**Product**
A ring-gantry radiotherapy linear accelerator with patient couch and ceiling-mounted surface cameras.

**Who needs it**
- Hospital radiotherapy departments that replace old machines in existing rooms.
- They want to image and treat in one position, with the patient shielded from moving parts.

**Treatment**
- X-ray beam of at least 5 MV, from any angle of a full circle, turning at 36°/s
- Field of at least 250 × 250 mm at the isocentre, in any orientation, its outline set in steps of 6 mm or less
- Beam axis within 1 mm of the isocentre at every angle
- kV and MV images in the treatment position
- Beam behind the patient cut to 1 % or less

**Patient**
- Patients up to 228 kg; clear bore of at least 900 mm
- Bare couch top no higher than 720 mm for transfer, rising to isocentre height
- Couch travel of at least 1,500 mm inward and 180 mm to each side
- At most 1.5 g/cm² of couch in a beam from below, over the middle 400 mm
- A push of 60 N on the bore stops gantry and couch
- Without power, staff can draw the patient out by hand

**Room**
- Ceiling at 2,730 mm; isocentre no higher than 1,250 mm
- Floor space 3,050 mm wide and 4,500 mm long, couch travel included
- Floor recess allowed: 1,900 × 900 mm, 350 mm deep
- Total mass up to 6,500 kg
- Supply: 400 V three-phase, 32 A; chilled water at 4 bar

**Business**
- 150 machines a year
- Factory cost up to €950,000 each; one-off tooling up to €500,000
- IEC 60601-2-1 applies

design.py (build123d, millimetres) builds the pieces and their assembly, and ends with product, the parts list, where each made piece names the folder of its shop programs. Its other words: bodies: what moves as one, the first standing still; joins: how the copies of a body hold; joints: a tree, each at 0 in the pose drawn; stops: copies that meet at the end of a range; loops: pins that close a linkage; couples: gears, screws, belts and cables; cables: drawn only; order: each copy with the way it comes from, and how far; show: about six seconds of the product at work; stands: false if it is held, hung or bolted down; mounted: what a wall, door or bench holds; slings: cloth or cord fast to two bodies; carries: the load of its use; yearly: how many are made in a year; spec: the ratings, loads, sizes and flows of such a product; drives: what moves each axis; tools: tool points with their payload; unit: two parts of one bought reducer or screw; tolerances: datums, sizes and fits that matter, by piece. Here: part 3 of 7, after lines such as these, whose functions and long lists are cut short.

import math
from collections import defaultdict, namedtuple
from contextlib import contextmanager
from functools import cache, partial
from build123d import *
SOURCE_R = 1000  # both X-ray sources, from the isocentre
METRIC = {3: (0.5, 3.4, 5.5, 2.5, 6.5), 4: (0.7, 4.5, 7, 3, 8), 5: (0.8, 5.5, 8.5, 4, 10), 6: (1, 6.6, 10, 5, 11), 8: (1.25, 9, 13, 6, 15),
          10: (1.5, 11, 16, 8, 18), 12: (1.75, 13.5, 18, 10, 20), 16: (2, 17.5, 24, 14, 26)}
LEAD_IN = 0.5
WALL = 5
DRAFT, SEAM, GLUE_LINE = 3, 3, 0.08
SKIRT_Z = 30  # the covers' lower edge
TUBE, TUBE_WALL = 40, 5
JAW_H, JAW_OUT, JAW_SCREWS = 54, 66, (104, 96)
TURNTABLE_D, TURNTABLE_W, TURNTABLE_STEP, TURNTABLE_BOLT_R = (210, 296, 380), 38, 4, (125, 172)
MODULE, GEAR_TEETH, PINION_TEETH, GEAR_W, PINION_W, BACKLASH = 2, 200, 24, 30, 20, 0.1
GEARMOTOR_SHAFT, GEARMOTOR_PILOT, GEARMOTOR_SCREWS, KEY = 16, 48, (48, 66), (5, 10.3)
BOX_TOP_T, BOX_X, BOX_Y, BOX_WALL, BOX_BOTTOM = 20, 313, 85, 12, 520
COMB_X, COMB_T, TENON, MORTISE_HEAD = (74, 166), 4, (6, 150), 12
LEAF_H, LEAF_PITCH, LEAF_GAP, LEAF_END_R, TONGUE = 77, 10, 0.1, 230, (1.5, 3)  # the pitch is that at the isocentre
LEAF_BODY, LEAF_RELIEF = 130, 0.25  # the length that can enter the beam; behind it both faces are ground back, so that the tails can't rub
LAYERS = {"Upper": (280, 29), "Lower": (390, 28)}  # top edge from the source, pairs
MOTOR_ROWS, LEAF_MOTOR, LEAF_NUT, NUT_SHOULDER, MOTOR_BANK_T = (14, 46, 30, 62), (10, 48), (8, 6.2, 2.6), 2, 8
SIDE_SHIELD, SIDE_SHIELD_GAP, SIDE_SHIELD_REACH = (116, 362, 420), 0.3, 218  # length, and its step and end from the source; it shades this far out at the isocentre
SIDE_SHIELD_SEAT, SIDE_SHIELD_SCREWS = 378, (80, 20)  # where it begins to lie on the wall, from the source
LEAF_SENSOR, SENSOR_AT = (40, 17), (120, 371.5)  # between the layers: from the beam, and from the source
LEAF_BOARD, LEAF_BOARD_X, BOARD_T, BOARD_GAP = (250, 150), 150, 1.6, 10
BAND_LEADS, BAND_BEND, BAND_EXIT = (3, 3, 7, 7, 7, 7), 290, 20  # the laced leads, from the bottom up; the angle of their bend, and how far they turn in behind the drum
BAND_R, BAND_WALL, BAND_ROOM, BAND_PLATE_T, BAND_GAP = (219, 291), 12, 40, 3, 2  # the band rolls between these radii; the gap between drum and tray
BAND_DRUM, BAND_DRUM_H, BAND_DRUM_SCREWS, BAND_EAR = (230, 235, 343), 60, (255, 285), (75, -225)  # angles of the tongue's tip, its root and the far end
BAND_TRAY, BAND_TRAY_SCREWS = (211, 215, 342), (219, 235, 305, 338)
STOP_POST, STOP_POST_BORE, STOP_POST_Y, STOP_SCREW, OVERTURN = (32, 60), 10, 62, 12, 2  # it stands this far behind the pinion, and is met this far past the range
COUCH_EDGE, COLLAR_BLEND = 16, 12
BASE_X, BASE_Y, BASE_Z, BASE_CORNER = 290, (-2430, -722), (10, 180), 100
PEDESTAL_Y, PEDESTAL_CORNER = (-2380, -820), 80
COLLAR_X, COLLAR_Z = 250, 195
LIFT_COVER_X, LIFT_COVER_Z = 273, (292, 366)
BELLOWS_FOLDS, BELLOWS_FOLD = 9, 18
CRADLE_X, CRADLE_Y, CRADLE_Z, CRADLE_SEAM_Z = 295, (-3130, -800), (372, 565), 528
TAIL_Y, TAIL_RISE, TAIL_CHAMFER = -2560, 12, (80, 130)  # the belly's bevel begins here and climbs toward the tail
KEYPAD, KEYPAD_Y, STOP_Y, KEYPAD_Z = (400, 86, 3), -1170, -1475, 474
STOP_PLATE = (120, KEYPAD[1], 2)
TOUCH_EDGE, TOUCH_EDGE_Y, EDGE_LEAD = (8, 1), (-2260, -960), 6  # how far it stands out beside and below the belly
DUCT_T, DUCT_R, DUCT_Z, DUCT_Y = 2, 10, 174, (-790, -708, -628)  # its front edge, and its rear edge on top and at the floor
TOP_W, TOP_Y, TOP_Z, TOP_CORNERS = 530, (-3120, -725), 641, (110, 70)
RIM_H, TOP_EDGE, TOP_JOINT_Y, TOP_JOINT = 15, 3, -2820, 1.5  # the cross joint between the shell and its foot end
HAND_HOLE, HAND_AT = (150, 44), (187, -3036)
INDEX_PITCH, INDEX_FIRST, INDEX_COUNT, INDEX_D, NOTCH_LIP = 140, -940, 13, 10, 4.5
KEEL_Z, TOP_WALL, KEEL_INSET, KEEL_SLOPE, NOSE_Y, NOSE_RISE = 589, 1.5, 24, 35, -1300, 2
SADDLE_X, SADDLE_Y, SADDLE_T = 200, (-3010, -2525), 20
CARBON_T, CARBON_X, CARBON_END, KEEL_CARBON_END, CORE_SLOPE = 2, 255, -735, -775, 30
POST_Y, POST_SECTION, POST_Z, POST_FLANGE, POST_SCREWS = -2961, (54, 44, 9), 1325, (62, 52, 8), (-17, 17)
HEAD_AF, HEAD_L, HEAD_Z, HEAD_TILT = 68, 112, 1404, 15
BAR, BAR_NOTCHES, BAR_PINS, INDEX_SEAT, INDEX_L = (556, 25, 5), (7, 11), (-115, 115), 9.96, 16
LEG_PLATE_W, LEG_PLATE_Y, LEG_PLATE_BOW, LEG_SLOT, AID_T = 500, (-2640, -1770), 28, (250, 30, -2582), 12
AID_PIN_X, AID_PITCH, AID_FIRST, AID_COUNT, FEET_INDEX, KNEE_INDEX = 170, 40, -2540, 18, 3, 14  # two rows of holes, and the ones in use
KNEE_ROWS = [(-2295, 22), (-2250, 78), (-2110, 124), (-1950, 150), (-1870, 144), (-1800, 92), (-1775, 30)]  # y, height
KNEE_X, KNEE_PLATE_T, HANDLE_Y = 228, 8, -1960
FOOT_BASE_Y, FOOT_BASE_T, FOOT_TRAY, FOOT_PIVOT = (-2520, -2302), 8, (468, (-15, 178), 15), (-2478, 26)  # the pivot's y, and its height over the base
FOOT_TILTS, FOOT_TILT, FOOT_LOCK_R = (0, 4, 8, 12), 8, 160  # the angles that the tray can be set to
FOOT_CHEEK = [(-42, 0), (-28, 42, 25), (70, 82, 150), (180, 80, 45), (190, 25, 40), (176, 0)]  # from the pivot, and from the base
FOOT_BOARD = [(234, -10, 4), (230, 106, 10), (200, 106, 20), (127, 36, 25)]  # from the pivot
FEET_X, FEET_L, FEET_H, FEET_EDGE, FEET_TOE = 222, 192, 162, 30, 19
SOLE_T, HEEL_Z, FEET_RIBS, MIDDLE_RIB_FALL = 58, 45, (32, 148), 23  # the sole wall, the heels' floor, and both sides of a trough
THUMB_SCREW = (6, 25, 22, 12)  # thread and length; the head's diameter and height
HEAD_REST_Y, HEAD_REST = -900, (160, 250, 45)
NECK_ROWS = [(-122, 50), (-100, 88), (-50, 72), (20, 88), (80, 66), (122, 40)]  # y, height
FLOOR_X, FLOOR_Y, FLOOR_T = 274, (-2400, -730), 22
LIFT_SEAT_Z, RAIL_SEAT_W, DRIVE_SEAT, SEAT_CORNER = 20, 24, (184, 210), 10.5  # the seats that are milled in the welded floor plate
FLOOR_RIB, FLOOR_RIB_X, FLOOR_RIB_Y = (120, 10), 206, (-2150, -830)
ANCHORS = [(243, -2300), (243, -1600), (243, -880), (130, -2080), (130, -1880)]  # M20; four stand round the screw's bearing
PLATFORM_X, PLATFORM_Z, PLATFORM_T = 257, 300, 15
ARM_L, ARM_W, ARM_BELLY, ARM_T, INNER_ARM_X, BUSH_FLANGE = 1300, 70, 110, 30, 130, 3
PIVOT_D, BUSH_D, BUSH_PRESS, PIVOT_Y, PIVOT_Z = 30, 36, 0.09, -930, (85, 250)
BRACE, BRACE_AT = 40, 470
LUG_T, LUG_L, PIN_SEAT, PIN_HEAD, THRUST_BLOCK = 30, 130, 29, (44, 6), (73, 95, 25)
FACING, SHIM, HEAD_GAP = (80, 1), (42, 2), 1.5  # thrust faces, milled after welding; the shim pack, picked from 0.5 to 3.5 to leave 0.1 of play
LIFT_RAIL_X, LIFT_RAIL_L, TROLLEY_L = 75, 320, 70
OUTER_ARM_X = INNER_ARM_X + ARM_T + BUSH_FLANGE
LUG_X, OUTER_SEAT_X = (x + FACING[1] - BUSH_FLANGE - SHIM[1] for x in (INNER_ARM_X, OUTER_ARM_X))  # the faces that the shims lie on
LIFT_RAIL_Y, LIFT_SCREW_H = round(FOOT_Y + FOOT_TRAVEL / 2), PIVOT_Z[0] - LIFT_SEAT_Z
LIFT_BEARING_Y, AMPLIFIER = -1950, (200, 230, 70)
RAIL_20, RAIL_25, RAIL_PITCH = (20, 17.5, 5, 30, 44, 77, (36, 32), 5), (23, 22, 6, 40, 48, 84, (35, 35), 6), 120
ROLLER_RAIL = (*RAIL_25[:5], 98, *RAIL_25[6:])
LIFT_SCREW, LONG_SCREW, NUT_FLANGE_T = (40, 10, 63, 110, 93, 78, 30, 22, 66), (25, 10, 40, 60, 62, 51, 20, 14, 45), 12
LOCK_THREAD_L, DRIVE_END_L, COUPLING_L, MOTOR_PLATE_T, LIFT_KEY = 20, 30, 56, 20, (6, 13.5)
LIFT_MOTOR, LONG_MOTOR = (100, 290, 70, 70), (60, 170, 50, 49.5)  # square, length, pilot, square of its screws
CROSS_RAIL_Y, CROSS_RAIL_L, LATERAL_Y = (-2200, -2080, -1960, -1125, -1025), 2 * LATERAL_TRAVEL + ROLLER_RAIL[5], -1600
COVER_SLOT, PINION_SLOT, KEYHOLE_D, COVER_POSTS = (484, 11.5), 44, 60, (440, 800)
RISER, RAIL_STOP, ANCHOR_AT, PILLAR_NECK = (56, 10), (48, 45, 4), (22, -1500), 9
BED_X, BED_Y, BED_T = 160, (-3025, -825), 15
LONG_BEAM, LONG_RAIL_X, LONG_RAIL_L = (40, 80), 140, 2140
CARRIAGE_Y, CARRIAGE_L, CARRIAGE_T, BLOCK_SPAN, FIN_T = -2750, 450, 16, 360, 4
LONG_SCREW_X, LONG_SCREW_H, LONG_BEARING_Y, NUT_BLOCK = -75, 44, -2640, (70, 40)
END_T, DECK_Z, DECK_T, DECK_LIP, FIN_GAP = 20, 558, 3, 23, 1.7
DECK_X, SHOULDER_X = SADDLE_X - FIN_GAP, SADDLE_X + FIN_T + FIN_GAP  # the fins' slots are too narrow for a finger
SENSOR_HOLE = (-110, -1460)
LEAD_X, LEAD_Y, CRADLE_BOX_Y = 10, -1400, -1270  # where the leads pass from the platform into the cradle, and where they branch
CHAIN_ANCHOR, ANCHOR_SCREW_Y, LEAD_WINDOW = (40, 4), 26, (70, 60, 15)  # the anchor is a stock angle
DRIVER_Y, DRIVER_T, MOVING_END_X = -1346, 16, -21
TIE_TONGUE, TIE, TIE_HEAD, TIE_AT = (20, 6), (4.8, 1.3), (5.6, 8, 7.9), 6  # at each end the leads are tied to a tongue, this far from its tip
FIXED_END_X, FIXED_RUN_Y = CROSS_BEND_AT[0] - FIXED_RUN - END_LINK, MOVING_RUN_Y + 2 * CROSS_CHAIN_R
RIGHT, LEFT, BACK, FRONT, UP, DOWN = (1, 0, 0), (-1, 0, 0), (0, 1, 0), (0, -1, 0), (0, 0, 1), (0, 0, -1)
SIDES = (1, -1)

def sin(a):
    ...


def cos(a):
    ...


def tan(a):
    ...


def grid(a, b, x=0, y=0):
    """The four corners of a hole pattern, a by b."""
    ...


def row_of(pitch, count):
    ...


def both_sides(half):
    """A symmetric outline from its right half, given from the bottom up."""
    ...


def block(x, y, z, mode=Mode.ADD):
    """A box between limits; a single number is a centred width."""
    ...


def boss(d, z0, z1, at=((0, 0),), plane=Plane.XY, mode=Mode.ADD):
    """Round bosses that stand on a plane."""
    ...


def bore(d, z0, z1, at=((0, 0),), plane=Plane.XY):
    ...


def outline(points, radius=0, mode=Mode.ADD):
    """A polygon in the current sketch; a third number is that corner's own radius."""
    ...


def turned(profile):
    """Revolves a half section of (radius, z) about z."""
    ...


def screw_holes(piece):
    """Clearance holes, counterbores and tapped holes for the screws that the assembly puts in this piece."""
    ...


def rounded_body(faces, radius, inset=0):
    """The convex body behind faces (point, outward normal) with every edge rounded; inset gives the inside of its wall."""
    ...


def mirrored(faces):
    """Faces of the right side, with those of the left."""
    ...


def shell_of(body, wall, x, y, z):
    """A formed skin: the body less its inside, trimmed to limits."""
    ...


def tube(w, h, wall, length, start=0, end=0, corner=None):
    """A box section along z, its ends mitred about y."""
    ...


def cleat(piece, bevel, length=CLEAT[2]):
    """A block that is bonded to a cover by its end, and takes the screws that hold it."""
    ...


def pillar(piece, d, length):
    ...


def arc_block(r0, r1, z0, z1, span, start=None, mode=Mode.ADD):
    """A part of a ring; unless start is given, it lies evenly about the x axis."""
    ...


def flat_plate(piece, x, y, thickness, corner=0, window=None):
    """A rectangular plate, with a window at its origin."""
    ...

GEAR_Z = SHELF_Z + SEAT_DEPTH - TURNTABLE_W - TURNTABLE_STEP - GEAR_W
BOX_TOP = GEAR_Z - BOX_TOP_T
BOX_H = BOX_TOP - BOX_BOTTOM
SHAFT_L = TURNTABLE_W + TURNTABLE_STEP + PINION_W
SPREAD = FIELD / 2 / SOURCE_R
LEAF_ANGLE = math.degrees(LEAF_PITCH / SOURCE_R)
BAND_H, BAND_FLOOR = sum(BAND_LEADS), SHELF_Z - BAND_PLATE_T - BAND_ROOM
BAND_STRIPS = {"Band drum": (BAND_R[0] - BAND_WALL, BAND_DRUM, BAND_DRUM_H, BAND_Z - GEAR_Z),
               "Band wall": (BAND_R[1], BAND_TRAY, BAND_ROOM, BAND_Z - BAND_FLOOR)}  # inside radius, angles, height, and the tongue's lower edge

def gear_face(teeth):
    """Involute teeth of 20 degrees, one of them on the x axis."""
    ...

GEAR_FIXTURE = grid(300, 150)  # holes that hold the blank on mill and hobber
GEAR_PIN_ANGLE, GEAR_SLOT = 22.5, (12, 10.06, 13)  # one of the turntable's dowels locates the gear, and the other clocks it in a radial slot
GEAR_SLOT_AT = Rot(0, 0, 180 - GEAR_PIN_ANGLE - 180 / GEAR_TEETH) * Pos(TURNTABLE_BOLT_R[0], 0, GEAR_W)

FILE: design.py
def make_ring_gear():
    with BuildPart() as gear:
        extrude(gear_face(GEAR_TEETH), GEAR_W, dir=UP)
        bore(TURNTABLE_D[0], 0, GEAR_W)
        bore(METRIC[6][1], 0, GEAR_W, GEAR_FIXTURE)
        with BuildSketch(Plane(GEAR_SLOT_AT)):
            SlotOverall(*GEAR_SLOT[:2])
        extrude(amount=-GEAR_SLOT[2], mode=Mode.SUBTRACT)
        screw_holes("Ring gear")
    return gear.part


def make_pinion():
    with BuildPart() as gear:
        extrude(gear_face(PINION_TEETH), PINION_W, dir=UP)
        bore(GEARMOTOR_SHAFT, 0, PINION_W)
        block((0, KEY[1]), KEY[0], (0, PINION_W), Mode.SUBTRACT)  # DIN 6885 keyway
    return gear.part


def make_angle_gearmotor():
    """Its output face lies on z = 0; motor, brake and encoder run along x."""
    with BuildPart() as motor:
        block(84, 64, (-70, 0))
        block((42, 170), 60, (-66, -6))
        boss(54, 170, 222, [(0, -36)], Plane.YZ)
        boss(GEARMOTOR_PILOT, 0, 8)
        boss(40, 0, SHAFT_L - PINION_W - 4)
        bore(22.06, -30, SHAFT_L)
        screw_holes("Angle gearmotor")
    return motor.part


def make_angle_gearmotor_shaft():
    with BuildPart() as shaft:
        boss(22, -29.95, SHAFT_L - PINION_W)
        boss(GEARMOTOR_SHAFT - 0.03, 0, SHAFT_L - 0.2)
        chamfer(shaft.edges().sort_by(Axis.Z)[-1], LEAD_IN)
        block((0, KEY[1] - 0.3), KEY[0] - 0.03, (SHAFT_L - PINION_W + 1, SHAFT_L - 2))
        screw_holes("Angle gearmotor shaft")
    return shaft.part


def make_shaft_washer():
    with BuildPart() as washer:
        boss(24, 0, 2)
        screw_holes("Shaft washer")
    return washer.part


def make_gearmotor_plate():
    with BuildPart() as plate:
        with BuildSketch():
            outline(both_sides([(95, -32), (95, 85)]), 8)
        extrude(amount=8)
        bore(GEARMOTOR_PILOT + 0.5, 0, 8)
        screw_holes("Gearmotor plate")
    return plate.part


def band_strip(piece):
    """A rolled strip that the band lies on, with a tongue for its tie."""
    radius, (tip, root, end), height, edge = BAND_STRIPS[piece]
    with BuildPart() as strip:
        arc_block(radius, radius + BAND_WALL, 0, height, end - root, root)
        arc_block(radius, radius + BAND_WALL, edge, edge + BAND_H, root - tip, tip)
        screw_holes(piece)
    return strip.part


def make_band_drum():
    """Turns with the leaf box, and keeps the band off the ring gear."""
    return band_strip("Band drum")


def make_band_wall():
    return band_strip("Band wall")


def make_band_plate():
    """Floor and lid of the band's tray, which hangs under the head shelf."""
    with BuildPart() as plate:
        arc_block(BAND_R[0] + BAND_GAP, BAND_R[1] + BAND_WALL, 0, BAND_PLATE_T, BAND_TRAY[2] - BAND_TRAY[1], BAND_TRAY[1])
        screw_holes("Band plate")
    return plate.part


def make_band_tie():
    return cable_tie(BAND_WALL, BAND_H, max(BAND_LEADS))


def make_stop_post():
    """The heads of two screws in the leaf box's top meet it before the band runs out."""
    with BuildPart() as post:
        add(pillar("Stop post", *STOP_POST))
        bore(STOP_POST_BORE, 0, STOP_POST[1])
    return post.part


def fixed_jaw(piece, z):
    """A block of the secondary collimator, its face in line with the source."""
    with BuildPart() as jaw:
        with BuildSketch(Plane.XZ):
            outline([(SPREAD * (SOURCE_R - z), 0), (JAW_OUT, 0), (JAW_OUT, JAW_H), (SPREAD * (SOURCE_R - z - JAW_H), JAW_H)])
        extrude(amount=65, both=True)
        screw_holes(piece)
    return jaw.part


def make_lower_jaw():
    return fixed_jaw("Lower jaw", GEAR_Z)


def make_upper_jaw():
    return fixed_jaw("Upper jaw", GEAR_Z + JAW_H)


def make_leaf_box_top():
    side = BOX_Y + BOX_WALL + 3
    with BuildPart() as plate:
        with BuildSketch():
            outline(both_sides([BAND_EAR, (170, -side), (BOX_X, -side), (BOX_X, side), (170, side), (100, 170)]), 3)
            RectangleRounded(78, 78, 6, mode=Mode.SUBTRACT)
        extrude(amount=BOX_TOP_T)
        screw_holes("Leaf box top")
    return plate.part


def make_leaf_box_wall():
    """Its mortises take the combs' tenons; a cross cut at each end leaves that end flat, so that it fixes the comb along the beam."""
    with BuildPart() as wall:
        block(2 * BOX_X, BOX_H, (0, BOX_WALL))
        width, length = COMB_T + 0.3, TENON[1] + 0.04
        with BuildSketch(Plane.XY.offset(BOX_WALL)):
            with Locations(*((s * x, 0) for s in SIDES for x in COMB_X)):
                Rectangle(width, length)
                with GridLocations(0, length - width, 1, 2):
                    SlotOverall(MORTISE_HEAD, width)
        extrude(amount=-TENON[0] - 0.5, mode=Mode.SUBTRACT)
        screw_holes("Leaf box wall")
    return wall.part


def fan(layer):
    """The angle of each leaf of a bank about the source."""
    return row_of(LEAF_ANGLE, LAYERS[layer][1])


def on_ray(angle, distance, aside_=0):
    """A point of the fan, with the source at the origin."""
    return (distance * sin(angle) + aside_ * cos(angle), aside_ * sin(angle) - distance * cos(angle))


def leaf_travel(layer):
    return round(2 * SPREAD * (LAYERS[layer][0] + LEAF_H / 2))


def leaf_length(layer):
    return BOX_X - leaf_travel(layer) / 2


def comb_window(layer):
    """Only the tongues bear; the lands between the grooves stand clear of the leaves."""
    top, half, edge, points = LAYERS[layer][0], (TONGUE[0] + LEAF_GAP) / 2, fan(layer)[-1] + 0.7, []
    for r, out in ((top + LEAF_H, 1), (top, -1)):
        land, floor = r + out * 0.5, r + out * (TONGUE[1] + LEAF_GAP / 2)
        grooves = [on_ray(a, *p) for a in fan(layer) for p in ((land, -half), (floor, -half), (floor, half), (land, half))]
        points += [on_ray(-edge, land), *grooves, on_ray(edge, land)][::out]
    return points


def make_leaf_comb():
    """A window for each layer, with a groove for every tongue."""
    middle = BOX_BOTTOM + BOX_H / 2 - SOURCE_R
    with BuildPart() as comb:
        with BuildSketch():
            with Locations((0, middle)):
                Rectangle(2 * BOX_Y - 4, BOX_H)
                Rectangle(2 * (BOX_Y + TENON[0] + 0.45), TENON[1])
            for layer in LAYERS:
                outline(comb_window(layer), mode=Mode.SUBTRACT)
        extrude(amount=COMB_T)
    return comb.part


def leaf(layer):
    """Its rounded tip lies at x = 0 and its top edge on y = 0; its faces meet at the source. The nut lies behind two shoulders."""
    top, length = LAYERS[layer][0], leaf_length(layer)
    thin, thick = ((r * LEAF_PITCH / SOURCE_R - LEAF_GAP) / 2 for r in (top, top + LEAF_H))
    half, tall = TONGUE[0] / 2, TONGUE[1]
    with BuildPart() as blade:
        for reach, relief in ((LEAF_BODY, 0), (length, LEAF_RELIEF)):
            with BuildSketch(Plane.ZY):
                outline(both_sides([(half, -LEAF_H - tall), (half, -LEAF_H), (thick - relief, -LEAF_H), (thin - relief, 0), (half, 0), (half, tall)]))
            extrude(amount=-reach)
        with BuildSketch():
            with Locations((LEAF_END_R, -LEAF_H / 2)):
                Circle(LEAF_END_R)
            with Locations(*((length, -row) for row in MOTOR_ROWS)):
                SlotCenterToCenter(2 * (leaf_travel(layer) + LEAF_NUT[0]), 3, mode=Mode.SUBTRACT)
                with Locations((-NUT_SHOULDER - LEAF_NUT[0] / 2, 0)):
                    Rectangle(LEAF_NUT[0] + 0.04, LEAF_NUT[1] + 0.1, mode=Mode.SUBTRACT)
        extrude(amount=5, both=True, mode=Mode.INTERSECT)
    return blade.part


def make_upper_leaf():
    return leaf("Upper")


def make_lower_leaf():
    return leaf("Lower")


def leaf_motor(layer):
    """The gearhead's nose screws into the motor bank; a socket wrench turns it by the hexagon on its tail."""
    with BuildPart() as motor:
        boss(LEAF_MOTOR[0], MOTOR_BANK_T, MOTOR_BANK_T + LEAF_MOTOR[1] - 4)
        with BuildSketch(Plane.XY.offset(MOTOR_BANK_T + LEAF_MOTOR[1])):
            RegularPolygon(3.5, 6, major_radius=False)
        extrude(amount=-4)
        boss(8, 0, MOTOR_BANK_T)
        boss(2, -leaf_travel(layer) - LEAF_NUT[0], 0)
    return motor.part


def leaf_nut():
    with BuildPart() as nut:
        block(*LEAF_NUT[1:], (-NUT_SHOULDER - LEAF_NUT[0], -NUT_SHOULDER))
        bore(2.04, -NUT_SHOULDER - LEAF_NUT[0], 0)
    return nut.part


def make_upper_leaf_motor():
    return leaf_motor("Upper")


def make_lower_leaf_motor():
    return leaf_motor("Lower")


def make_upper_leaf_nut():
    return leaf_nut()


def make_lower_leaf_nut():
    return leaf_nut()


def make_leaf_sensor():
    """Reads where each leaf of both layers really is, apart from the motors' encoders, and needs no homing."""
    with BuildPart() as bar:
        block(LEAF_SENSOR[0], 2 * BOX_Y, LEAF_SENSOR[1])
        screw_holes("Leaf sensor")
    return bar.part


def make_side_shield():
    """Stops what the primary cone passes beside the banks; its step lies under the gap beside the last upper leaf. The source lies at the origin."""
    (length, knee, end), top = SIDE_SHIELD, LAYERS["Upper"][0]
    upper, lower = (tan(fan(layer)[-1] + LEAF_ANGLE / 2) for layer in LAYERS)
    inside = [(slope * depth + SIDE_SHIELD_GAP, -depth) for slope, depth in ((upper, top), (upper, knee), (lower, knee), (lower, end))]
    with BuildPart() as shield:
        with BuildSketch(Plane.YZ):
            outline([*inside, (BOX_Y, -end), (BOX_Y, -SIDE_SHIELD_SEAT), (SIDE_SHIELD_REACH * top / SOURCE_R, -top)])
        extrude(amount=length / 2, both=True)
        screw_holes("Side shield")
    return shield.part


def make_motor_bank():
    return flat_plate("Motor bank", 2 * (BOX_Y + BOX_WALL + 3), (BOX_BOTTOM - SOURCE_R, BOX_TOP - SOURCE_R), MOTOR_BANK_T, 3)


BOARD_HOLES = [(x, s * (LEAF_BOARD[1] / 2 - 5)) for x in row_of(LEAF_BOARD[0] / 2 - 5, 3) for s in SIDES]
BOARD_COLUMNS = row_of(28, 8)
*LEAF_PLUGS, LEAF_INLET = [(x, s * 59) for x in BOARD_COLUMNS for s in SIDES]


def make_leaf_board():
    with BuildPart() as board:
        block(*LEAF_BOARD, (0, BOARD_T))
        screw_holes("Leaf board")
    return board.part


def make_board_spacer():
    with BuildPart() as spacer:
        boss(7, 0, BOARD_GAP)
        screw_holes("Board spacer")
    return spacer.part


# ---------------------------------------------------------------- couch covers
PEDESTAL_L, PEDESTAL_MID = PEDESTAL_Y[1] - PEDESTAL_Y[0], sum(PEDESTAL_Y) / 2


def tray(half, y, z0, z1, corner, inset):
    """A drafted block with round corners and a rounded top edge."""
    with BuildPart() as body:
        with BuildSketch(Plane.XY.offset(z0 - 40)):
            grow = 40 * tan(DRAFT) - inset
            with Locations((0, sum(y) / 2)):
                RectangleRounded(2 * (half + grow), y[1] - y[0] + 2 * grow, corner + grow)
        extrude(amount=z1 - z0 + 40 - inset, taper=DRAFT)
        fillet(body.faces().sort_by(Axis.Z)[-1].edges(), COUCH_EDGE - inset)
    return body.part


@cache
def base_body(inset):
    with BuildPart() as base:
        add(tray(BASE_X, (BASE_Y[0], BASE_Y[1] + BASE_CORNER + 20), *BASE_Z, BASE_CORNER, inset))
        add(tray(COLLAR_X, PEDESTAL_Y, BASE_Z[1], COLLAR_Z + 25, PEDESTAL_CORNER, inset))
        fillet(base.faces().filter_by(Plane.XY).sort_by(Axis.Z)[1].inner_wires()[0].edges(), COLLAR_BLEND + inset)
    return base.part


def make_base_cover():
    with BuildPart() as cover:
        shell_of(base_body, WALL, 4 * BASE_X, (2 * BASE_Y[0], BASE_Y[1]), (BASE_Z[0], COLLAR_Z))
    return cover.part


def make_base_cleat():
    return cleat("Base cleat", -DRAFT)


DUCT_KNEE_Z = (SKIRT_Z, DUCT_Z - 2 * DUCT_R)


def make_floor_duct():
    """Closes the gap between the couch's base and the sloping kick cover."""
    with BuildPart() as duct:
        with BuildSketch(Plane.XZ.offset(-DUCT_Y[0])):
            for grow, mode in ((DUCT_T, Mode.ADD), (0, Mode.SUBTRACT)):
                outline([(s * (FLOOR_X + grow), *p) for s in SIDES for p in ((2,), (DUCT_Z - DUCT_T + grow, DUCT_R + grow))[::s]], mode=mode)
        extrude(amount=DUCT_Y[0] - DUCT_Y[2])
        with BuildSketch(Plane.YZ):
            outline([(DUCT_Y[2], DUCT_KNEE_Z[0]), (DUCT_Y[2], DUCT_Z), (DUCT_Y[1], DUCT_Z), (DUCT_Y[1], DUCT_KNEE_Z[1])])
        extrude(amount=BASE_X, both=True, mode=Mode.SUBTRACT)
        screw_holes("Floor duct")
    return duct.part


def make_bellows():
    height = PLATFORM_Z - COLLAR_Z
    with BuildPart() as bellows:
        for inset, mode in ((0, Mode.ADD), (10, Mode.SUBTRACT)):
            for k in range(2 * BELLOWS_FOLDS + 1):
                shrink = inset + BELLOWS_FOLD * (k % 2)
                with BuildSketch(Plane.XY.offset(height * k / (2 * BELLOWS_FOLDS))):
                    RectangleRounded(2 * (COLLAR_X - shrink), PEDESTAL_L - 2 * shrink, PEDESTAL_CORNER - shrink)
            loft(ruled=True, mode=mode)
    return bellows.part


@cache
def lift_cover_body(inset):
    lap = LIFT_COVER_X - PLATFORM_X
    return tray(LIFT_COVER_X, (PEDESTAL_Y[0] - lap, PEDESTAL_Y[1] + lap), *LIFT_COVER_Z, PEDESTAL_CORNER + lap, inset)


RISER_Y = [y + v for y in CROSS_RAIL_Y for v in row_of(RAIL_25[6][1], 2)]


def make_lift_cover():
    with BuildPart() as cover:
        shell_of(lift_cover_body, WALL, 4 * BASE_X, (2 * BASE_Y[0], 0), (LIFT_COVER_Z[0], TOP_Z))
        with BuildSketch(Plane.XY.offset(LIFT_COVER_Z[1])):
            with Locations(*((0, y) for y in (*RISER_Y, DRIVER_Y, LEAD_Y, ANCHOR_AT[1]))):
                SlotOverall(*COVER_SLOT)  # too narrow for a finger
            with Locations((0, LATERAL_Y)):
                SlotOverall(COVER_SLOT[0], PINION_SLOT)  # the pinion stays 270 inside the cradle's edge, and a touch edge leads over the slot
            with Locations((0, LATERAL_Y), (0, LEAD_Y)):
                Circle(KEYHOLE_D / 2)  # pinion and plugs go in here, where the cradle always covers
        extrude(amount=-WALL, mode=Mode.SUBTRACT)
        screw_holes("Lift cover")
    return cover.part


def cradle_walls(lean):
    """The cradle's upright faces; lean is their draft, upward from the seam."""
    across, along = TAIL_CHAMFER
    return [((CRADLE_X, 0, CRADLE_SEAM_Z), (1, 0, lean)), ((0, CRADLE_Y[1], CRADLE_SEAM_Z), (0, 1, lean)), ((0, CRADLE_Y[0], CRADLE_SEAM_Z), (0, -1, lean)),
            ((CRADLE_X, CRADLE_Y[0] + along, CRADLE_SEAM_Z), (along, -across, lean * math.hypot(across, along)))]


@cache
def cradle_body(inset):
    belly = [((CRADLE_X, TAIL_Y, CRADLE_Z[0]), (1, -tan(TAIL_RISE), -0.9)), ((0, CRADLE_Y[0] + 60, CRADLE_Z[0]), (0, -1, -0.55))]
    return rounded_body(mirrored([((0, 0, CRADLE_Z[0]), DOWN), ((0, 0, TOP_Z), UP), *cradle_walls(-tan(DRAFT)), *belly]), COUCH_EDGE, inset)


def make_cradle_cover():
    with BuildPart() as cover:
        shell_of(cradle_body, WALL, 4 * CRADLE_X, (2 * CRADLE_Y[0], 0), (0, CRADLE_SEAM_Z))
        with BuildSketch(Plane.XY.offset(CRADLE_Z[0])):
            with Locations(*((0, y) for y in (*CROSS_RAIL_Y, LATERAL_Y))):
                RectangleRounded(RISER[0] + 10, KEYHOLE_D, 6)
            with Locations((0, (LEAD_Y + DRIVER_Y) / 2)):
                RectangleRounded(RISER[0] + 10, KEYHOLE_D + DRIVER_Y - LEAD_Y, 6)  # passes the leads and the chain driver's riser
        extrude(amount=WALL, mode=Mode.SUBTRACT)
        screw_holes("Cradle cover")
    return cover.part


def make_touch_edge():
    """Leads the cradle's belly over every slot of the lift cover. It switches at 20 N and then gives 6 mm; the lateral drive stops within 3. The origin is the centre of the belly's edge"""
    out, down = (COUCH_EDGE + v for v in TOUCH_EDGE)
    with BuildPart() as strip:
        with BuildSketch(Plane.XZ):
            outline([(4, -down), (out, -down, 5), (out, -1, 4), (4, -1)])
            Circle(COUCH_EDGE + GLUE_LINE, mode=Mode.SUBTRACT)
        extrude(amount=(TOUCH_EDGE_Y[1] - TOUCH_EDGE_Y[0]) / 2, both=True)
    return strip.part


def edge_port(s):
    """Where a touch edge's lead leaves it, into the cradle."""
    return (COUCH_EDGE * cos(45), s * (CRADLE_BOX_Y - sum(TOUCH_EDGE_Y) / 2), -COUCH_EDGE * sin(45)), (-cos(45), 0, sin(45))


@cache
def shoulder_body(inset):
    faces = [((0, 0, CRADLE_Z[1]), UP), ((0, 0, CRADLE_SEAM_Z - 60), DOWN), ((SHOULDER_X, 0, CRADLE_SEAM_Z), (-1, 0, tan(DRAFT))),
             ((CRADLE_X - 22, 0, CRADLE_Z[1]), (1, 0, 1)), ((0, CRADLE_Y[0] + 50, CRADLE_SEAM_Z), (0, -1, 0.5))]
    return rounded_body([*faces, *cradle_walls(tan(DRAFT))], COUCH_EDGE, inset)


def make_right_shoulder():
    with BuildPart() as shoulder:
        shell_of(shoulder_body, WALL, 4 * CRADLE_X, (2 * CRADLE_Y[0], 0), (CRADLE_SEAM_Z + 2 * GLUE_LINE, TOP_Z))
    return shoulder.part


def make_left_shoulder():
    with BuildPart() as shoulder:
        add(make_right_shoulder())
        mirror(about=Plane.YZ, mode=Mode.REPLACE)
    return shoulder.part


def make_keypad():
    with BuildPart() as keypad:
        with BuildSketch():
            RectangleRounded(*KEYPAD[:2], 8)
        extrude(amount=KEYPAD[2])
        boss(24, 0, KEYPAD[2] + 1.5, [(x, 0) for x in row_of(44, 4)])
        for s in SIDES:
            block((s * 105, s * 185), 56, (0, KEYPAD[2] + 1.5))
    return keypad.part


def make_stop_plate():
    return flat_plate("Stop plate", *STOP_PLATE, 8)


def make_stop_button():
    with BuildPart() as button:
        turned([(0, -45), (10, -45), (10, -14), (11, -14), (11, 0), (15, 0), (15, 7), (9, 7), (9, 12), (20, 12), (20, 22, 5), (0, 22)])
    return button.part


def make_stop_button_nut():
    with BuildPart() as nut:
        with BuildSketch():
            RegularPolygon(14, 6, major_radius=False)
            Circle(11, mode=Mode.SUBTRACT)
        extrude(amount=6)
    return nut.part


# ---------------------------------------------------------------- couch top and what stands on it
RIM_Z, BAR_Z = TOP_Z - RIM_H, TOP_Z + 0.05  # the index bars lie on the high spots of the formed skin
INDEX_Y = [INDEX_FIRST - k * INDEX_PITCH for k in range(INDEX_COUNT)]
CORE_Z = (KEEL_Z + TOP_WALL + CARBON_T, TOP_Z - TOP_WALL - CARBON_T)


def top_plan(grow):
    """The outline of the seam between skin and keel."""
    with Locations((0, sum(TOP_Y) / 2)):
        RectangleRounded(TOP_W + 2 * grow, TOP_Y[1] - TOP_Y[0] + 2 * grow, TOP_CORNERS[1] + grow)


@cache
def skin_body(inset):
    """Its rim is turned down, and fluted at each place of an index bar."""
    past = 20
    grow = past * tan(DRAFT) - inset / cos(DRAFT)
    with BuildPart() as body:
        with BuildSketch(Plane.XY.offset(RIM_Z - past)) as plan:
            top_plan(grow)
            with Locations(*(Pos(s * TOP_W / 2, y) * Rot(0, 0, 90 - 90 * s) for s in SIDES for y in INDEX_Y)):
                Circle(INDEX_D / 2 + 0.2 - grow, mode=Mode.SUBTRACT)
            fillet(plan.vertices().filter_by_position(Axis.Y, INDEX_Y[-1] - INDEX_D, INDEX_Y[0] + INDEX_D), NOTCH_LIP + grow)
        extrude(amount=RIM_H + past - inset, taper=DRAFT)
        fillet(body.faces().sort_by(Axis.Z)[-1].edges(), TOP_EDGE - inset)
    return body.part


def make_top_skin():
    """The upper half shell. Skin and keel are bonded round a foam core; a beam from below crosses 1.3 g/cm2."""
    with BuildPart() as skin:
        shell_of(skin_body, TOP_WALL, 2 * TOP_W, (TOP_JOINT_Y, 0), (RIM_Z, TOP_Z + 1))
    return skin.part


def make_top_foot_end():
    """A solid plate behind the cross joint: it has both hand holes and carries the camera post."""
    with BuildPart() as plate:
        with BuildSketch():
            corners = [(TOP_Y[0], TOP_CORNERS[0]), (TOP_JOINT_Y - TOP_JOINT, TOP_EDGE + 1)]
            outline([(s * TOP_W / 2, y, r) for s in SIDES for y, r in corners[::s]])
            for s in SIDES:
                with Locations((s * HAND_AT[0], HAND_AT[1])):
                    SlotOverall(*HAND_HOLE, rotation=s * 45, mode=Mode.SUBTRACT)
        extrude(amount=RIM_H)
        fillet(plate.faces().sort_by(Axis.Z)[-1].edges(), TOP_EDGE)
        screw_holes("Top foot end")
    return plate.part


@cache
def keel_body(inset):
    """Sloping sides and a rising nose; its tail stays clear of the hand holes."""
    top, lean = TOP_Z + 20, -tan(KEEL_SLOPE)
    cuts = [((0, NOSE_Y, KEEL_Z), (0, tan(NOSE_RISE), -1)), ((0, TOP_Y[0] + KEEL_INSET, RIM_Z), (0, -1, lean)), ((HAND_AT[0] - 20, HAND_AT[1] + 20, RIM_Z), (1, -1, -0.3))]
    with BuildPart() as body:
        with BuildSketch(Plane.XY.offset(top)):
            top_plan((top - RIM_Z) * tan(KEEL_SLOPE) - COUCH_EDGE / cos(KEEL_SLOPE))
        extrude(amount=KEEL_Z + COUCH_EDGE - top, taper=KEEL_SLOPE)
        for point, normal in mirrored(cuts):
            way = Vector(normal).normalized()
            split(bisect_by=Plane(Vector(point) - way * COUCH_EDGE, z_dir=way), keep=Keep.BOTTOM)
        offset(amount=COUCH_EDGE - inset, kind=Kind.ARC)
    return body.part


def make_top_keel():
    with BuildPart() as keel:
        shell_of(keel_body, TOP_WALL, 2 * TOP_W, (2 * TOP_Y[0], 0), (0, RIM_Z - 2 * GLUE_LINE))
        screw_holes("Top keel")
    return keel.part


def saddle_outline(end):
    return both_sides([(SADDLE_X - 60, SADDLE_Y[0]), (SADDLE_X, SADDLE_Y[0] + 60), (SADDLE_X, end)])


def make_carbon_plate():
    with BuildPart() as plate:
        with BuildSketch():
            outline([(s * CARBON_X, y, r) for s in SIDES for y, r in [(TOP_JOINT_Y, 5), (CARBON_END, 60)][::s]])
        extrude(amount=CARBON_T)
    return plate.part


def under_core(lift):
    """The side view of a line that follows the keel's floor and its rising nose, so much above the lower carbon plate."""
    end, z = TOP_Y[1], CORE_Z[0] + lift
    return [(TOP_Y[0], z), (NOSE_Y, z), (end, z + (end - NOSE_Y) * tan(NOSE_RISE))]


def make_keel_carbon_plate():
    """It is pressed into the keel while the glue sets, and follows its nose."""
    with BuildPart() as plate:
        with BuildSketch(Plane.YZ):
            outline(under_core(-CARBON_T) + under_core(0)[::-1])
        extrude(amount=SADDLE_X, both=True)
        with BuildSketch():
            outline(saddle_outline(KEEL_CARBON_END))
        extrude(amount=TOP_Z, mode=Mode.INTERSECT)
        screw_holes("Keel carbon plate")
    return plate.part


def make_top_core():
    with BuildPart() as core:
        with BuildSketch(Plane.XY.offset(CORE_Z[1])):
            outline(both_sides([(CARBON_X - 1, SADDLE_Y[0]), (CARBON_X - 1, CARBON_END - 1)]), 60)
        extrude(amount=CORE_Z[0] - CORE_Z[1], taper=CORE_SLOPE)
        split(bisect_by=Plane((0, SADDLE_Y[1], CORE_Z[1]), z_dir=(0, 1, tan(DRAFT))), keep=Keep.TOP)
        split(bisect_by=Plane((0, NOSE_Y, CORE_Z[0]), z_dir=(0, -tan(NOSE_RISE), 1)), keep=Keep.TOP)
    return core.part


def saddle_plate(piece, thickness):
    with BuildPart() as plate:
        with BuildSketch():
            outline(saddle_outline(SADDLE_Y[1]), 5)
            with Locations((0, CARRIAGE_Y + 15)):
                RectangleRounded(2 * SADDLE_X - 140, 300, 30, mode=Mode.SUBTRACT)
        extrude(amount=thickness)
        screw_holes(piece)
    return plate.part

def make_top_insert():
    """Takes the saddle's screws; the foot end lies on its step."""
    with BuildPart() as insert:
        add(saddle_plate("Top insert", CORE_Z[1] - CORE_Z[0]))
        block(TOP_W, (TOP_Y[0], TOP_JOINT_Y), (RIM_Z - CORE_Z[0], TOP_Z), Mode.SUBTRACT)
    return insert.part


def make_saddle():
    return saddle_plate("Saddle", SADDLE_T)


def post_outline(grow=0):
    w, depth, cut = POST_SECTION[0] / 2 + grow, POST_SECTION[1] / 2 + grow, POST_SECTION[2]
    return both_sides([(w - cut, -depth), (w, cut - depth), (w, depth - cut), (w - cut, depth)])


POST_CHANNEL = [(9, -15), (9, 15), (-9, 15), (-9, -15)]


def make_camera_post():
    with BuildPart() as post:
        with BuildSketch():
            outline(post_outline())
            outline(POST_CHANNEL, mode=Mode.SUBTRACT)
        extrude(amount=POST_Z + 30 - TOP_Z - POST_FLANGE[2])
        screw_holes("Camera post")
    return post.part


def make_post_flange():
    with BuildPart() as flange:
        with BuildSketch():
            RectangleRounded(*POST_FLANGE[:2], 8)
        extrude(amount=POST_FLANGE[2])
        screw_holes("Post flange")
    return flange.part


HEAD_AXIS = Plane((0, 8, HEAD_Z - POST_Z), x_dir=RIGHT, z_dir=(0, cos(HEAD_TILT), -sin(HEAD_TILT)))


def make_camera_head():
    """A hexagonal barrel on a neck that sleeves the post."""
    with BuildPart() as head:
        with BuildSketch(HEAD_AXIS):
            RegularPolygon(HEAD_AF / 2, 6, major_radius=False)
        extrude(amount=HEAD_L / 2, both=True)
        fillet(head.edges(), 3)
        with BuildSketch():
            outline(post_outline(3))
        extrude(amount=HEAD_Z - POST_Z)
        with BuildSketch():
            outline(post_outline(0.3))
        extrude(amount=30, mode=Mode.SUBTRACT)
        bore(24, 0, HEAD_Z - POST_Z)
        bore(40.4, 8 - HEAD_L / 2, HEAD_L, plane=HEAD_AXIS)
        bore(26, -HEAD_L, 1.5 - HEAD_L / 2, plane=HEAD_AXIS)
        screw_holes("Camera head")
    return head.part


def make_patient_camera():
    with BuildPart() as camera:
        turned([(0, 0), (20, 0), (20, 45), (13, 45), (9, 41), (0, 41)])
    return camera.part


def make_index_bar():
    with BuildPart() as bar:
        block(*BAR[:2], (0, BAR[2]))
        bore(INDEX_SEAT, 0, BAR[2], [(s * TOP_W / 2, 0) for s in SIDES] + [(x, 0) for x in BAR_PINS])
    return bar.part


def make_index_pin():
    with BuildPart() as pin:
        boss(INDEX_D, 0, INDEX_L)
        chamfer(pin.edges().filter_by(GeomType.CIRCLE), LEAD_IN)
    return pin.part


AID_Y = [AID_FIRST + k * AID_PITCH for k in range(AID_COUNT)]


def aid_pins(index):
    return [(s * AID_PIN_X, AID_Y[index]) for s in SIDES]


def make_leg_plate():
    """Lies on two index bars. Knee plate and foot base drop into any of its holes, to suit the patient."""
    half, (foot, head) = LEG_PLATE_W / 2, LEG_PLATE_Y
    with BuildPart() as plate:
        with BuildSketch() as plan:
            with BuildLine():
                ThreePointArc((-half, foot + LEG_PLATE_BOW), (0, foot), (half, foot + LEG_PLATE_BOW))
                Polyline((half, foot + LEG_PLATE_BOW), (half, head), (-half, head), (-half, foot + LEG_PLATE_BOW))
            make_face()
            fillet(plan.vertices(), 30)
            with Locations((0, LEG_SLOT[2])):
                SlotOverall(*LEG_SLOT[:2], mode=Mode.SUBTRACT)
        extrude(amount=AID_T)
        bore(INDEX_D + 0.5, 0, AID_T, [(x, INDEX_Y[k]) for x in BAR_PINS for k in BAR_NOTCHES] + [p for k in range(AID_COUNT) for p in aid_pins(k)])
    return plate.part


def make_knee_plate():
    with BuildPart() as plate:
        with BuildSketch():
            with Locations((0, (KNEE_ROWS[0][0] + KNEE_ROWS[-1][0]) / 2)):
                RectangleRounded(2 * KNEE_X + 8, KNEE_ROWS[-1][0] - KNEE_ROWS[0][0] + 8, 8)
            with Locations((0, HANDLE_Y)):
                RectangleRounded(2 * KNEE_X + 110, 150, 25)
            with Locations(*((s * (KNEE_X + 24), HANDLE_Y) for s in SIDES)):
                SlotOverall(110, 30, rotation=90, mode=Mode.SUBTRACT)
        extrude(amount=KNEE_PLATE_T)
        bore(INDEX_D + 0.2, 0, KNEE_PLATE_T, aid_pins(KNEE_INDEX))
    return plate.part


def cushion(rows, half, crest):
    """Lofts sections with a flat underside; crest gives the right half of the top as shares of width and height."""
    with BuildPart() as pad:
        for k, (y, height) in enumerate(rows):
            lean = 2 * DRAFT * (2 * k / (len(rows) - 1) - 1)
            with BuildSketch(Plane((0, y, 0), x_dir=RIGHT, z_dir=(0, -cos(lean), -sin(lean)))):
                with BuildLine():
                    points = both_sides([(half * u, height * v) for u, v in crest])
                    add(Edge.make_spline([Vector(p) for p in points], parameters=list(range(len(points)))))
                    Line(points[-1], points[0])
                make_face()
        loft()
    return pad.part


def make_knee_cushion():
    return cushion(KNEE_ROWS, KNEE_X, [(1, 0), (0.985, 0.38), (0.955, 0.76), (0.84, 1), (0.66, 0.9), (0.46, 0.78), (0.22, 0.92), (0, 1.02)])


def make_head_cushion():
    return cushion(NECK_ROWS, HEAD_REST[0] / 2 - 3, [(1, 0), (0.98, 0.38), (0.94, 0.76), (0.8, 1), (0.42, 0.88), (0, 0.8)])


def make_foot_cushion():
    """A sole wall between two round wings, with a sloping rib between the heels; the origin lies under its back."""
    lean, below = tan(DRAFT), ((0, 0, -3 * FEET_EDGE), DOWN)
    outside = [below, ((0, 0, FEET_H), UP), ((FEET_X, 0, 0), (1, 0, lean)), ((0, 0, 0), (0, -1, lean)), ((0, FEET_L, 0), (0, 1, tan(FEET_TOE)))]
    trough = [((0, 0, HEEL_Z), DOWN), ((0, 0, 2 * FEET_H), UP), ((0, SOLE_T, FEET_H), (0, -1, -2 * lean)), ((0, 2 * FEET_L, 0), BACK), ((FEET_RIBS[1], 0, HEEL_Z), (1, 0, -2 * lean))]
    rib = [below, ((0, SOLE_T, FEET_H - 12), (0, tan(MIDDLE_RIB_FALL), 1)), ((FEET_RIBS[0], 0, HEEL_Z), (1, 0, 2 * lean)), ((0, SOLE_T / 2, 0), FRONT), ((0, FEET_L - 15, 0), (0, 1, tan(FEET_TOE)))]
    with BuildPart() as feet:
        add(rounded_body(mirrored(outside), FEET_EDGE))
        add(rounded_body(mirrored(trough), 40), mode=Mode.SUBTRACT)
        fillet(feet.edges(Select.NEW), FEET_EDGE / 2)
        add(rounded_body(mirrored(rib), 18))
        split(bisect_by=Plane.XY)
    return feet.part


def make_foot_tray():
    """Tilts between the cheeks, about x; a thumb screw through each arch holds the angle."""
    return flat_plate("Foot tray", *FOOT_TRAY)


def make_foot_board():
    with BuildPart() as board:
        with BuildSketch():
            outline([(s * x, z, r) for s in SIDES for x, z, r in FOOT_BOARD[::s]])
        extrude(amount=AID_T)
    return board.part


def make_foot_cheek():
    """An arch with the tray's pivot, and a hole for each of its angles."""
    with BuildPart() as cheek:
        with BuildSketch():
            outline(FOOT_CHEEK)
        extrude(amount=AID_T)
        bore(METRIC[THUMB_SCREW[0]][1], 0, AID_T, [(0, FOOT_PIVOT[1]), *((FOOT_LOCK_R * cos(a), FOOT_PIVOT[1] + FOOT_LOCK_R * sin(a)) for a in FOOT_TILTS)])
    return cheek.part


def make_foot_base():
    with BuildPart() as base:
        with BuildSketch():
            with Locations((0, sum(FOOT_BASE_Y) / 2)):
                RectangleRounded(FOOT_TRAY[0] + 2 * AID_T, FOOT_BASE_Y[1] - FOOT_BASE_Y[0], 2)
                RectangleRounded(2 * AID_PIN_X - 60, FOOT_BASE_Y[1] - FOOT_BASE_Y[0] - 80, 20, mode=Mode.SUBTRACT)
        extrude(amount=FOOT_BASE_T)
        bore(INDEX_D + 0.2, 0, FOOT_BASE_T, aid_pins(FEET_INDEX))
    return base.part


def make_thumb_screw():
    d, length, head, height = THUMB_SCREW
    with BuildPart() as screw:
        turned([(0, -length), (d / 2, -length), (d / 2, 0), (d, 0), (d, height / 2), (head / 2, height / 2), (head / 2, height, 2), (0, height)])
    return screw.part


def make_head_rest():
    with BuildPart() as base:
        with BuildSketch():
            RectangleRounded(HEAD_REST[0] + 6, HEAD_REST[1] + 6, 8)
        extrude(amount=HEAD_REST[2], taper=DRAFT)
    return base.part


# ---------------------------------------------------------------- couch mechanism
def make_floor_plate():
    """Welded and stress-relieved; then the seats of both rails, the bearing and the motor plate are milled in one holding. Each rail lies against its seat's inner edge."""
    with BuildPart() as plate:
        with BuildSketch():
            outline([(s * FLOOR_X, y, r) for s in SIDES for y, r in list(zip(FLOOR_Y, (PEDESTAL_CORNER, 5)))[::s]])
        extrude(amount=FLOOR_T)
        bore(22, 0, FLOOR_T, [(s * x, y) for s in SIDES for x, y in ANCHORS])
        with BuildSketch(Plane.XY.offset(LIFT_SEAT_Z)):
            with Locations(*((s * (LIFT_RAIL_X + (RAIL_SEAT_W - RAIL_20[0]) / 2), LIFT_RAIL_Y) for s in SIDES)):
                RectangleRounded(RAIL_SEAT_W, LIFT_RAIL_L + RAIL_SEAT_W, SEAT_CORNER)
            with Locations((0, LIFT_BEARING_Y + 1 + DRIVE_SEAT[1] / 2)):
                RectangleRounded(*DRIVE_SEAT, SEAT_CORNER)
        extrude(amount=FLOOR_T, mode=Mode.SUBTRACT)
        screw_holes("Floor plate")
    return plate.part


def make_floor_rib():
    """Two of them carry the screw's pull from its bearing to the lugs without arching the floor plate."""
    (start, end), (height, thickness) = FLOOR_RIB_Y, FLOOR_RIB
    with BuildPart() as rib:
        with BuildSketch():
            outline([(start, 0), (end, 0), (end, height), (start + 150, height), (start, 30)])
            with Locations((PIVOT_Y, PIVOT_Z[0] - FLOOR_T)):
                Circle(PIN_HEAD[0] / 2 + 3, mode=Mode.SUBTRACT)  # passes the pivot pin
        extrude(amount=thickness)
    return rib.part


def make_platform():
    """Its top is ground, so that the five rails lie in one plane; they are set parallel by running the bed over them."""
    with BuildPart() as plate:
        with BuildSketch():
            with Locations((0, PEDESTAL_MID)):
                RectangleRounded(2 * PLATFORM_X, PEDESTAL_L, PEDESTAL_CORNER)
            with Locations((0, LATERAL_Y - 200)):
                RectangleRounded(240, 250, 40, mode=Mode.SUBTRACT)
            with Locations((FIXED_END_X - TIE_TONGUE[0] - LEAD_WINDOW[0] / 2, FIXED_RUN_Y)):
                RectangleRounded(*LEAD_WINDOW, mode=Mode.SUBTRACT)  # the leads rise here to the chain
        extrude(amount=PLATFORM_T)
        bore(24, 0, PLATFORM_T, [SENSOR_HOLE])
        screw_holes("Platform")
    return plate.part


def scissor_arm(piece, bushed):
    """Deepest at the middle pivot, where it is bent most; thrust faces and pivots are machined on the welded pair."""
    with BuildPart() as arm:
        with BuildSketch():
            SlotCenterToCenter(ARM_L, ARM_W)
            outline(both_sides([(60, -ARM_BELLY / 2), (ARM_L / 2, -ARM_W / 2), (ARM_L / 2, ARM_W / 2), (60, ARM_BELLY / 2)]))
        extrude(amount=ARM_T)
        bore(PIVOT_D, 0, ARM_T)
        bore(BUSH_D, 0, ARM_T, [(k * ARM_L / 2, 0) for k in bushed])
        for k in (-1, 0, 1):
            x = k * ARM_L / 2
            block((x - FACING[0] / 2, x + FACING[0] / 2), 2 * ARM_BELLY, (0, FACING[1]) if k in bushed else (ARM_T - FACING[1], ARM_T), Mode.SUBTRACT)
        screw_holes(piece)
    return arm.part


def make_inner_arm():
    return scissor_arm("Inner arm", (-1, 1))


def make_outer_arm():
    return scissor_arm("Outer arm", (-1, 0, 1))


def brace(half):
    with BuildPart() as bar:
        tube(BRACE, BRACE, TUBE_WALL, 2 * half)
        bore(5, BRACE / 2 - TUBE_WALL, BRACE / 2, [(0, half)], Plane.XZ)  # vent for welding
    return bar.part


def make_inner_brace():
    return brace(INNER_ARM_X)


def make_outer_brace():
    return brace(OUTER_ARM_X)


def make_pivot_bush():
    """Its bore is larger by what the press fit closes it, which leaves the greased pin 0.05 of play; its flange is the thrust washer."""
    r, seat, c, end = (PIVOT_D + BUSH_PRESS) / 2, (BUSH_D + BUSH_PRESS) / 2, LEAD_IN, ARM_T - FACING[1]
    with BuildPart() as bush:
        turned([(r + c, 0.1 - BUSH_FLANGE), (23, 0.1 - BUSH_FLANGE), (23, 0), (seat, 0), (seat, end - c), (seat - c, end), (r + c, end), (r, end - c), (r, 0.1 + c - BUSH_FLANGE)])
    return bush.part


def make_shim_pack():
    """DIN 988."""
    with BuildPart() as shim:
        boss(SHIM[0], 0, SHIM[1])
        bore(PIVOT_D + 0.1, 0, SHIM[1])
    return shim.part


PIN_OUT = PIN_HEAD[1] + HEAD_GAP + ARM_T - FACING[1] + BUSH_FLANGE + SHIM[1]


def make_pivot_pin():
    """Its head lies on z = 0; a cross screw holds its end in the seat, which its bore vents."""
    r, head, tip, c = PIVOT_D / 2 - 0.025, PIN_HEAD[0] / 2, PIN_OUT + PIN_SEAT, 2 * LEAD_IN
    with BuildPart() as pin:
        turned([(4, 0), (head, 0), (head, PIN_HEAD[1]), (r, PIN_HEAD[1]), (r, tip - c), (r - c, tip), (4, tip)])
        screw_holes("Pivot pin")
    return pin.part


def pivot_lug(piece, height, faced=False):
    """Its foot lies along x; the pivot stands height above it."""
    with BuildPart() as lug:
        with BuildSketch():
            outline([(s * u, *p) for s in SIDES for u, *p in [(LUG_L / 2, 0), (LUG_L / 2, 30), (ARM_W / 2, 30, 9), (ARM_W / 2, height + ARM_W / 2, 25)][::s]])
        extrude(amount=LUG_T)
        bore(PIVOT_D, 0, LUG_T, [(0, height)])
        if faced:
            block(LUG_L, (height - 30, height - 30 + FACING[0]), (LUG_T - FACING[1], LUG_T), Mode.SUBTRACT)
        screw_holes(piece)
    return lug.part


def make_floor_lug():
    return pivot_lug("Floor lug", PIVOT_Z[0] - FLOOR_T, faced=True)


def make_platform_lug():
    return pivot_lug("Platform lug", PLATFORM_Z - PIVOT_Z[1])


def make_thrust_block():
    """Welded right through, and faced with the seats. Two take the screw's pull of 46 kN from its bearing and stop the trolley at the top; two more stop it at the bottom."""
    length, height, thickness = THRUST_BLOCK
    with BuildPart() as gusset:
        with BuildSketch():
            outline([(0, 0), (length, 0), (length, 55), (20, height), (0, height)])
        extrude(amount=thickness)
    return gusset.part


def pin_seats(half, z):
    for s in SIDES:
        bore(PIVOT_D, s * (half - PIN_SEAT - 1), s * half, [(0, z)], Plane.YZ)


def make_lift_trolley():
    """Carries the inner arms' feet and the ball nut; z runs along the screw."""
    with BuildPart() as trolley:
        block(2 * LUG_X, 2 * (LIFT_SCREW_H - RAIL_20[3]), (0, TROLLEY_L))
        bore(LIFT_SCREW[0] + 2, 0, TROLLEY_L)
        pin_seats(LUG_X, TROLLEY_L / 2)
        screw_holes("Lift trolley")
    return trolley.part


def make_upper_trolley():
    with BuildPart() as trolley:
        block(2 * OUTER_SEAT_X, TROLLEY_L, 2 * (PLATFORM_Z - RAIL_20[3] - PIVOT_Z[1]))
        pin_seats(OUTER_SEAT_X, 0)
        screw_holes("Upper trolley")
    return trolley.part


def rail_section(size, play=0):
    w, h = size[0] / 2 + play, size[1]
    return both_sides([(w, -play), (w, 0.45 * h), (w - 3, 0.58 * h), (w - 3, 0.68 * h), (w, 0.8 * h), (w, h + play)])


def rail(piece, size, length):
    with BuildPart() as bar:
        with BuildSketch(Plane.YZ):
            outline(rail_section(size))
        extrude(amount=length / 2, both=True)
        screw_holes(piece)
    return bar.part


def rail_block(piece, size):
    """A carriage, with an end cap and wiper at each end."""
    height, width, length = size[3:6]
    with BuildPart() as carriage:
        block(0.68 * length, width, (5, height))
        block(length, width - 2, (5, height - 1))
        with BuildSketch(Plane.YZ):
            outline(rail_section(size, 0.03))
        extrude(amount=length, both=True, mode=Mode.SUBTRACT)
        screw_holes(piece)
    return carriage.part


def make_floor_rail():
    return rail("Floor rail", RAIL_20, LIFT_RAIL_L)


def make_floor_block():
    return rail_block("Floor block", RAIL_20)


def make_upper_rail():
    return rail("Upper rail", RAIL_20, LIFT_RAIL_L)


def make_upper_block():
    return rail_block("Upper block", RAIL_20)


def make_cross_rail():
    return rail("Cross rail", ROLLER_RAIL, CROSS_RAIL_L)


def make_cross_block():
    return rail_block("Cross block", ROLLER_RAIL)


def make_long_rail():
    return rail("Long rail", RAIL_25, LONG_RAIL_L)


def make_long_block():
    return rail_block("Long block", RAIL_25)


TAIL_FLOAT = 2  # the tail bearing slides in its seat as bed and screw grow
LIFT_THREAD, LONG_THREAD = 425, BED_Y[1] - END_T - TAIL_FLOAT - LONG_BEARING_Y
TAIL_BEARING = (17, 35, 10)  # 6003


def journal_length(size):
    return size[8] + LOCK_THREAD_L


def key_bar(key, z0, z1, play=0, mode=Mode.ADD):
    """A DIN 6885 key, or its keyway, that reaches key[1] from the axis."""
    if key:
        block((0, key[1] + 10 * play), key[0] + play, (z0, z1), mode)


def ball_screw(size, length, tail=0, key=None):
    """The thread runs up from the shoulder at z = 0; journal, lock nut's thread and drive end lie below."""
    end = -journal_length(size) - DRIVE_END_L
    with BuildPart() as screw:
        boss(size[0], 0, length)
        boss(size[6], -journal_length(size), 0)
        boss(size[7], end, 0)
        key_bar(key, end + 2, end + DRIVE_END_L - 4)
        if tail:
            boss(tail + 0.01, 0, length + 14)
    return screw.part


def ball_nut(piece, size, body):
    """Its flange seats at z = 0; body gives the ends of its body."""
    with BuildPart() as nut:
        boss(size[4], 0, NUT_FLANGE_T)
        block(size[4], size[2] + 7, (0, NUT_FLANGE_T), Mode.INTERSECT)
        boss(size[2], *body)
        bore(size[0] + 0.06, -size[3], size[3])
        screw_holes(piece)
    return nut.part


def support_housing(piece, size, height, width):
    with BuildPart() as housing:
        block(width, (-height, 1.5 * size[6]), (-size[8], -1))
        bore(size[6] + 14.06, -size[8], 0)
        screw_holes(piece)
    return housing.part


def support_rings(size):
    """The inner rings of a fixed bearing."""
    with BuildPart() as rings:
        boss(size[6] + 14, -size[8] - 2, 0)
        boss(size[6] + 20, -0.95, 0)
        boss(size[6] + 20, -size[8] - 2, -size[8] - 0.05)
        bore(size[6], -size[8] - 2, 0)
    return rings.part


def lock_nut(size):
    """DIN 1804; it draws the bearing's rings against the screw's shoulder."""
    with BuildPart() as nut:
        boss(size[6] + 20, 0, 14)
        bore(size[6], 0, 14)
        with PolarLocations(size[6] / 2 + 10, 4):
            Box(6, 7, 28, mode=Mode.SUBTRACT)
    return nut.part


def coupling(d, outside, key=None):
    """Two clamp hubs and the flexible part between them."""
    r = outside / 2
    with BuildPart() as hubs:
        turned([(d / 2, 0), (r, 0), (r, 20), (0.9 * r, 20), (0.9 * r, COUPLING_L - 20), (r, COUPLING_L - 20), (r, COUPLING_L), (d / 2, COUPLING_L)])
        key_bar(key, 0, COUPLING_L, 0.03, Mode.SUBTRACT)
    return hubs.part


def servo(piece, size, shaft, flange=0):
    """Its flange lies on z = 0 and its body below, with the brake and encoder at the far end; a flange with plain holes has the body's corners cut away behind it."""
    square, length, pilot, screws = size
    with BuildPart() as motor:
        block(square, square, (-0.7 * length, 0))
        chamfer(motor.edges().filter_by(Axis.Z), square / 15)
        boss(square - 6, -length, 0)
        if flange:
            for x, y in grid(2 * screws - square + 20, 2 * screws - square + 20):
                block((x - 10, x + 10), (y - 10, y + 10), (-length, -flange), Mode.SUBTRACT)
        boss(pilot, 0, 3)
        block(24, (0, square / 2 + 14), (-0.65 * length, -0.65 * length + 30))
        bore(shaft + 0.06, -40, 3)
        screw_holes(piece)
    return motor.part


def servo_shaft(d, key=None):
    with BuildPart() as shaft:
        boss(d, -39.95, MOTOR_PLATE_T + DRIVE_END_L)
        chamfer(shaft.edges().sort_by(Axis.Z)[-1], LEAD_IN)
        key_bar(key, MOTOR_PLATE_T + 4, MOTOR_PLATE_T + DRIVE_END_L - 2)
    return shaft.part


def motor_plate(piece, width, height, pilot):
    with BuildPart() as plate:
        block(width, (-height, width / 2 - 5), (0, MOTOR_PLATE_T))
        bore(pilot + 0.1, 0, MOTOR_PLATE_T)
        screw_holes(piece)
    return plate.part


def make_lift_screw():
    return ball_screw(LIFT_SCREW, LIFT_THREAD, key=LIFT_KEY)


def make_lift_nut():
    return ball_nut("Lift nut", LIFT_SCREW, (0, LIFT_SCREW[3]))


def make_lift_support():
    return support_housing("Lift support", LIFT_SCREW, LIFT_SCREW_H, 160)


def make_lift_support_rings():
    return support_rings(LIFT_SCREW)


def make_lift_lock_nut():
    return lock_nut(LIFT_SCREW)


def make_lift_coupling():
    return coupling(LIFT_SCREW[7], 72, LIFT_KEY)


def make_lift_motor():
    return servo("Lift motor", LIFT_MOTOR, LIFT_SCREW[7])


def make_lift_motor_shaft():
    return servo_shaft(LIFT_SCREW[7], LIFT_KEY)


def make_lift_motor_plate():
    return motor_plate("Lift motor plate", 120, LIFT_SCREW_H, LIFT_MOTOR[2])


def make_long_screw():
    return ball_screw(LONG_SCREW, LONG_THREAD, TAIL_BEARING[0])


def make_long_nut():
    return ball_nut("Long nut", LONG_SCREW, (NUT_FLANGE_T - LONG_SCREW[3], 0))


def make_long_support():
    return support_housing("Long support", LONG_SCREW, LONG_SCREW_H, 80)


def make_long_support_rings():
    return support_rings(LONG_SCREW)


def make_long_lock_nut():
    return lock_nut(LONG_SCREW)


def make_long_coupling():
    return coupling(LONG_SCREW[7], 31)


def make_long_motor():
    """The 60 mm frame: pilot 50 h7, and four plain holes on a 70 mm circle."""
    return servo("Long motor", LONG_MOTOR, LONG_SCREW[7], 8)


def make_long_motor_shaft():
    return servo_shaft(LONG_SCREW[7])


def make_long_motor_plate():
    return motor_plate("Long motor plate", 80, LONG_SCREW_H, LONG_MOTOR[2])


def make_release_handle():
    """Pulled and turned, it holds the long motor's brake off by a Bowden cable; then the top is drawn out of the bore by hand, without power."""
    with BuildPart() as handle:
        boss(12, -BED_T, WALL + 3)
        boss(20, 0, WALL + 3)
        boss(8, 0, WALL + 22)
        boss(12, -30, 30, [(0, WALL + 22)], Plane.YZ)
    return handle.part
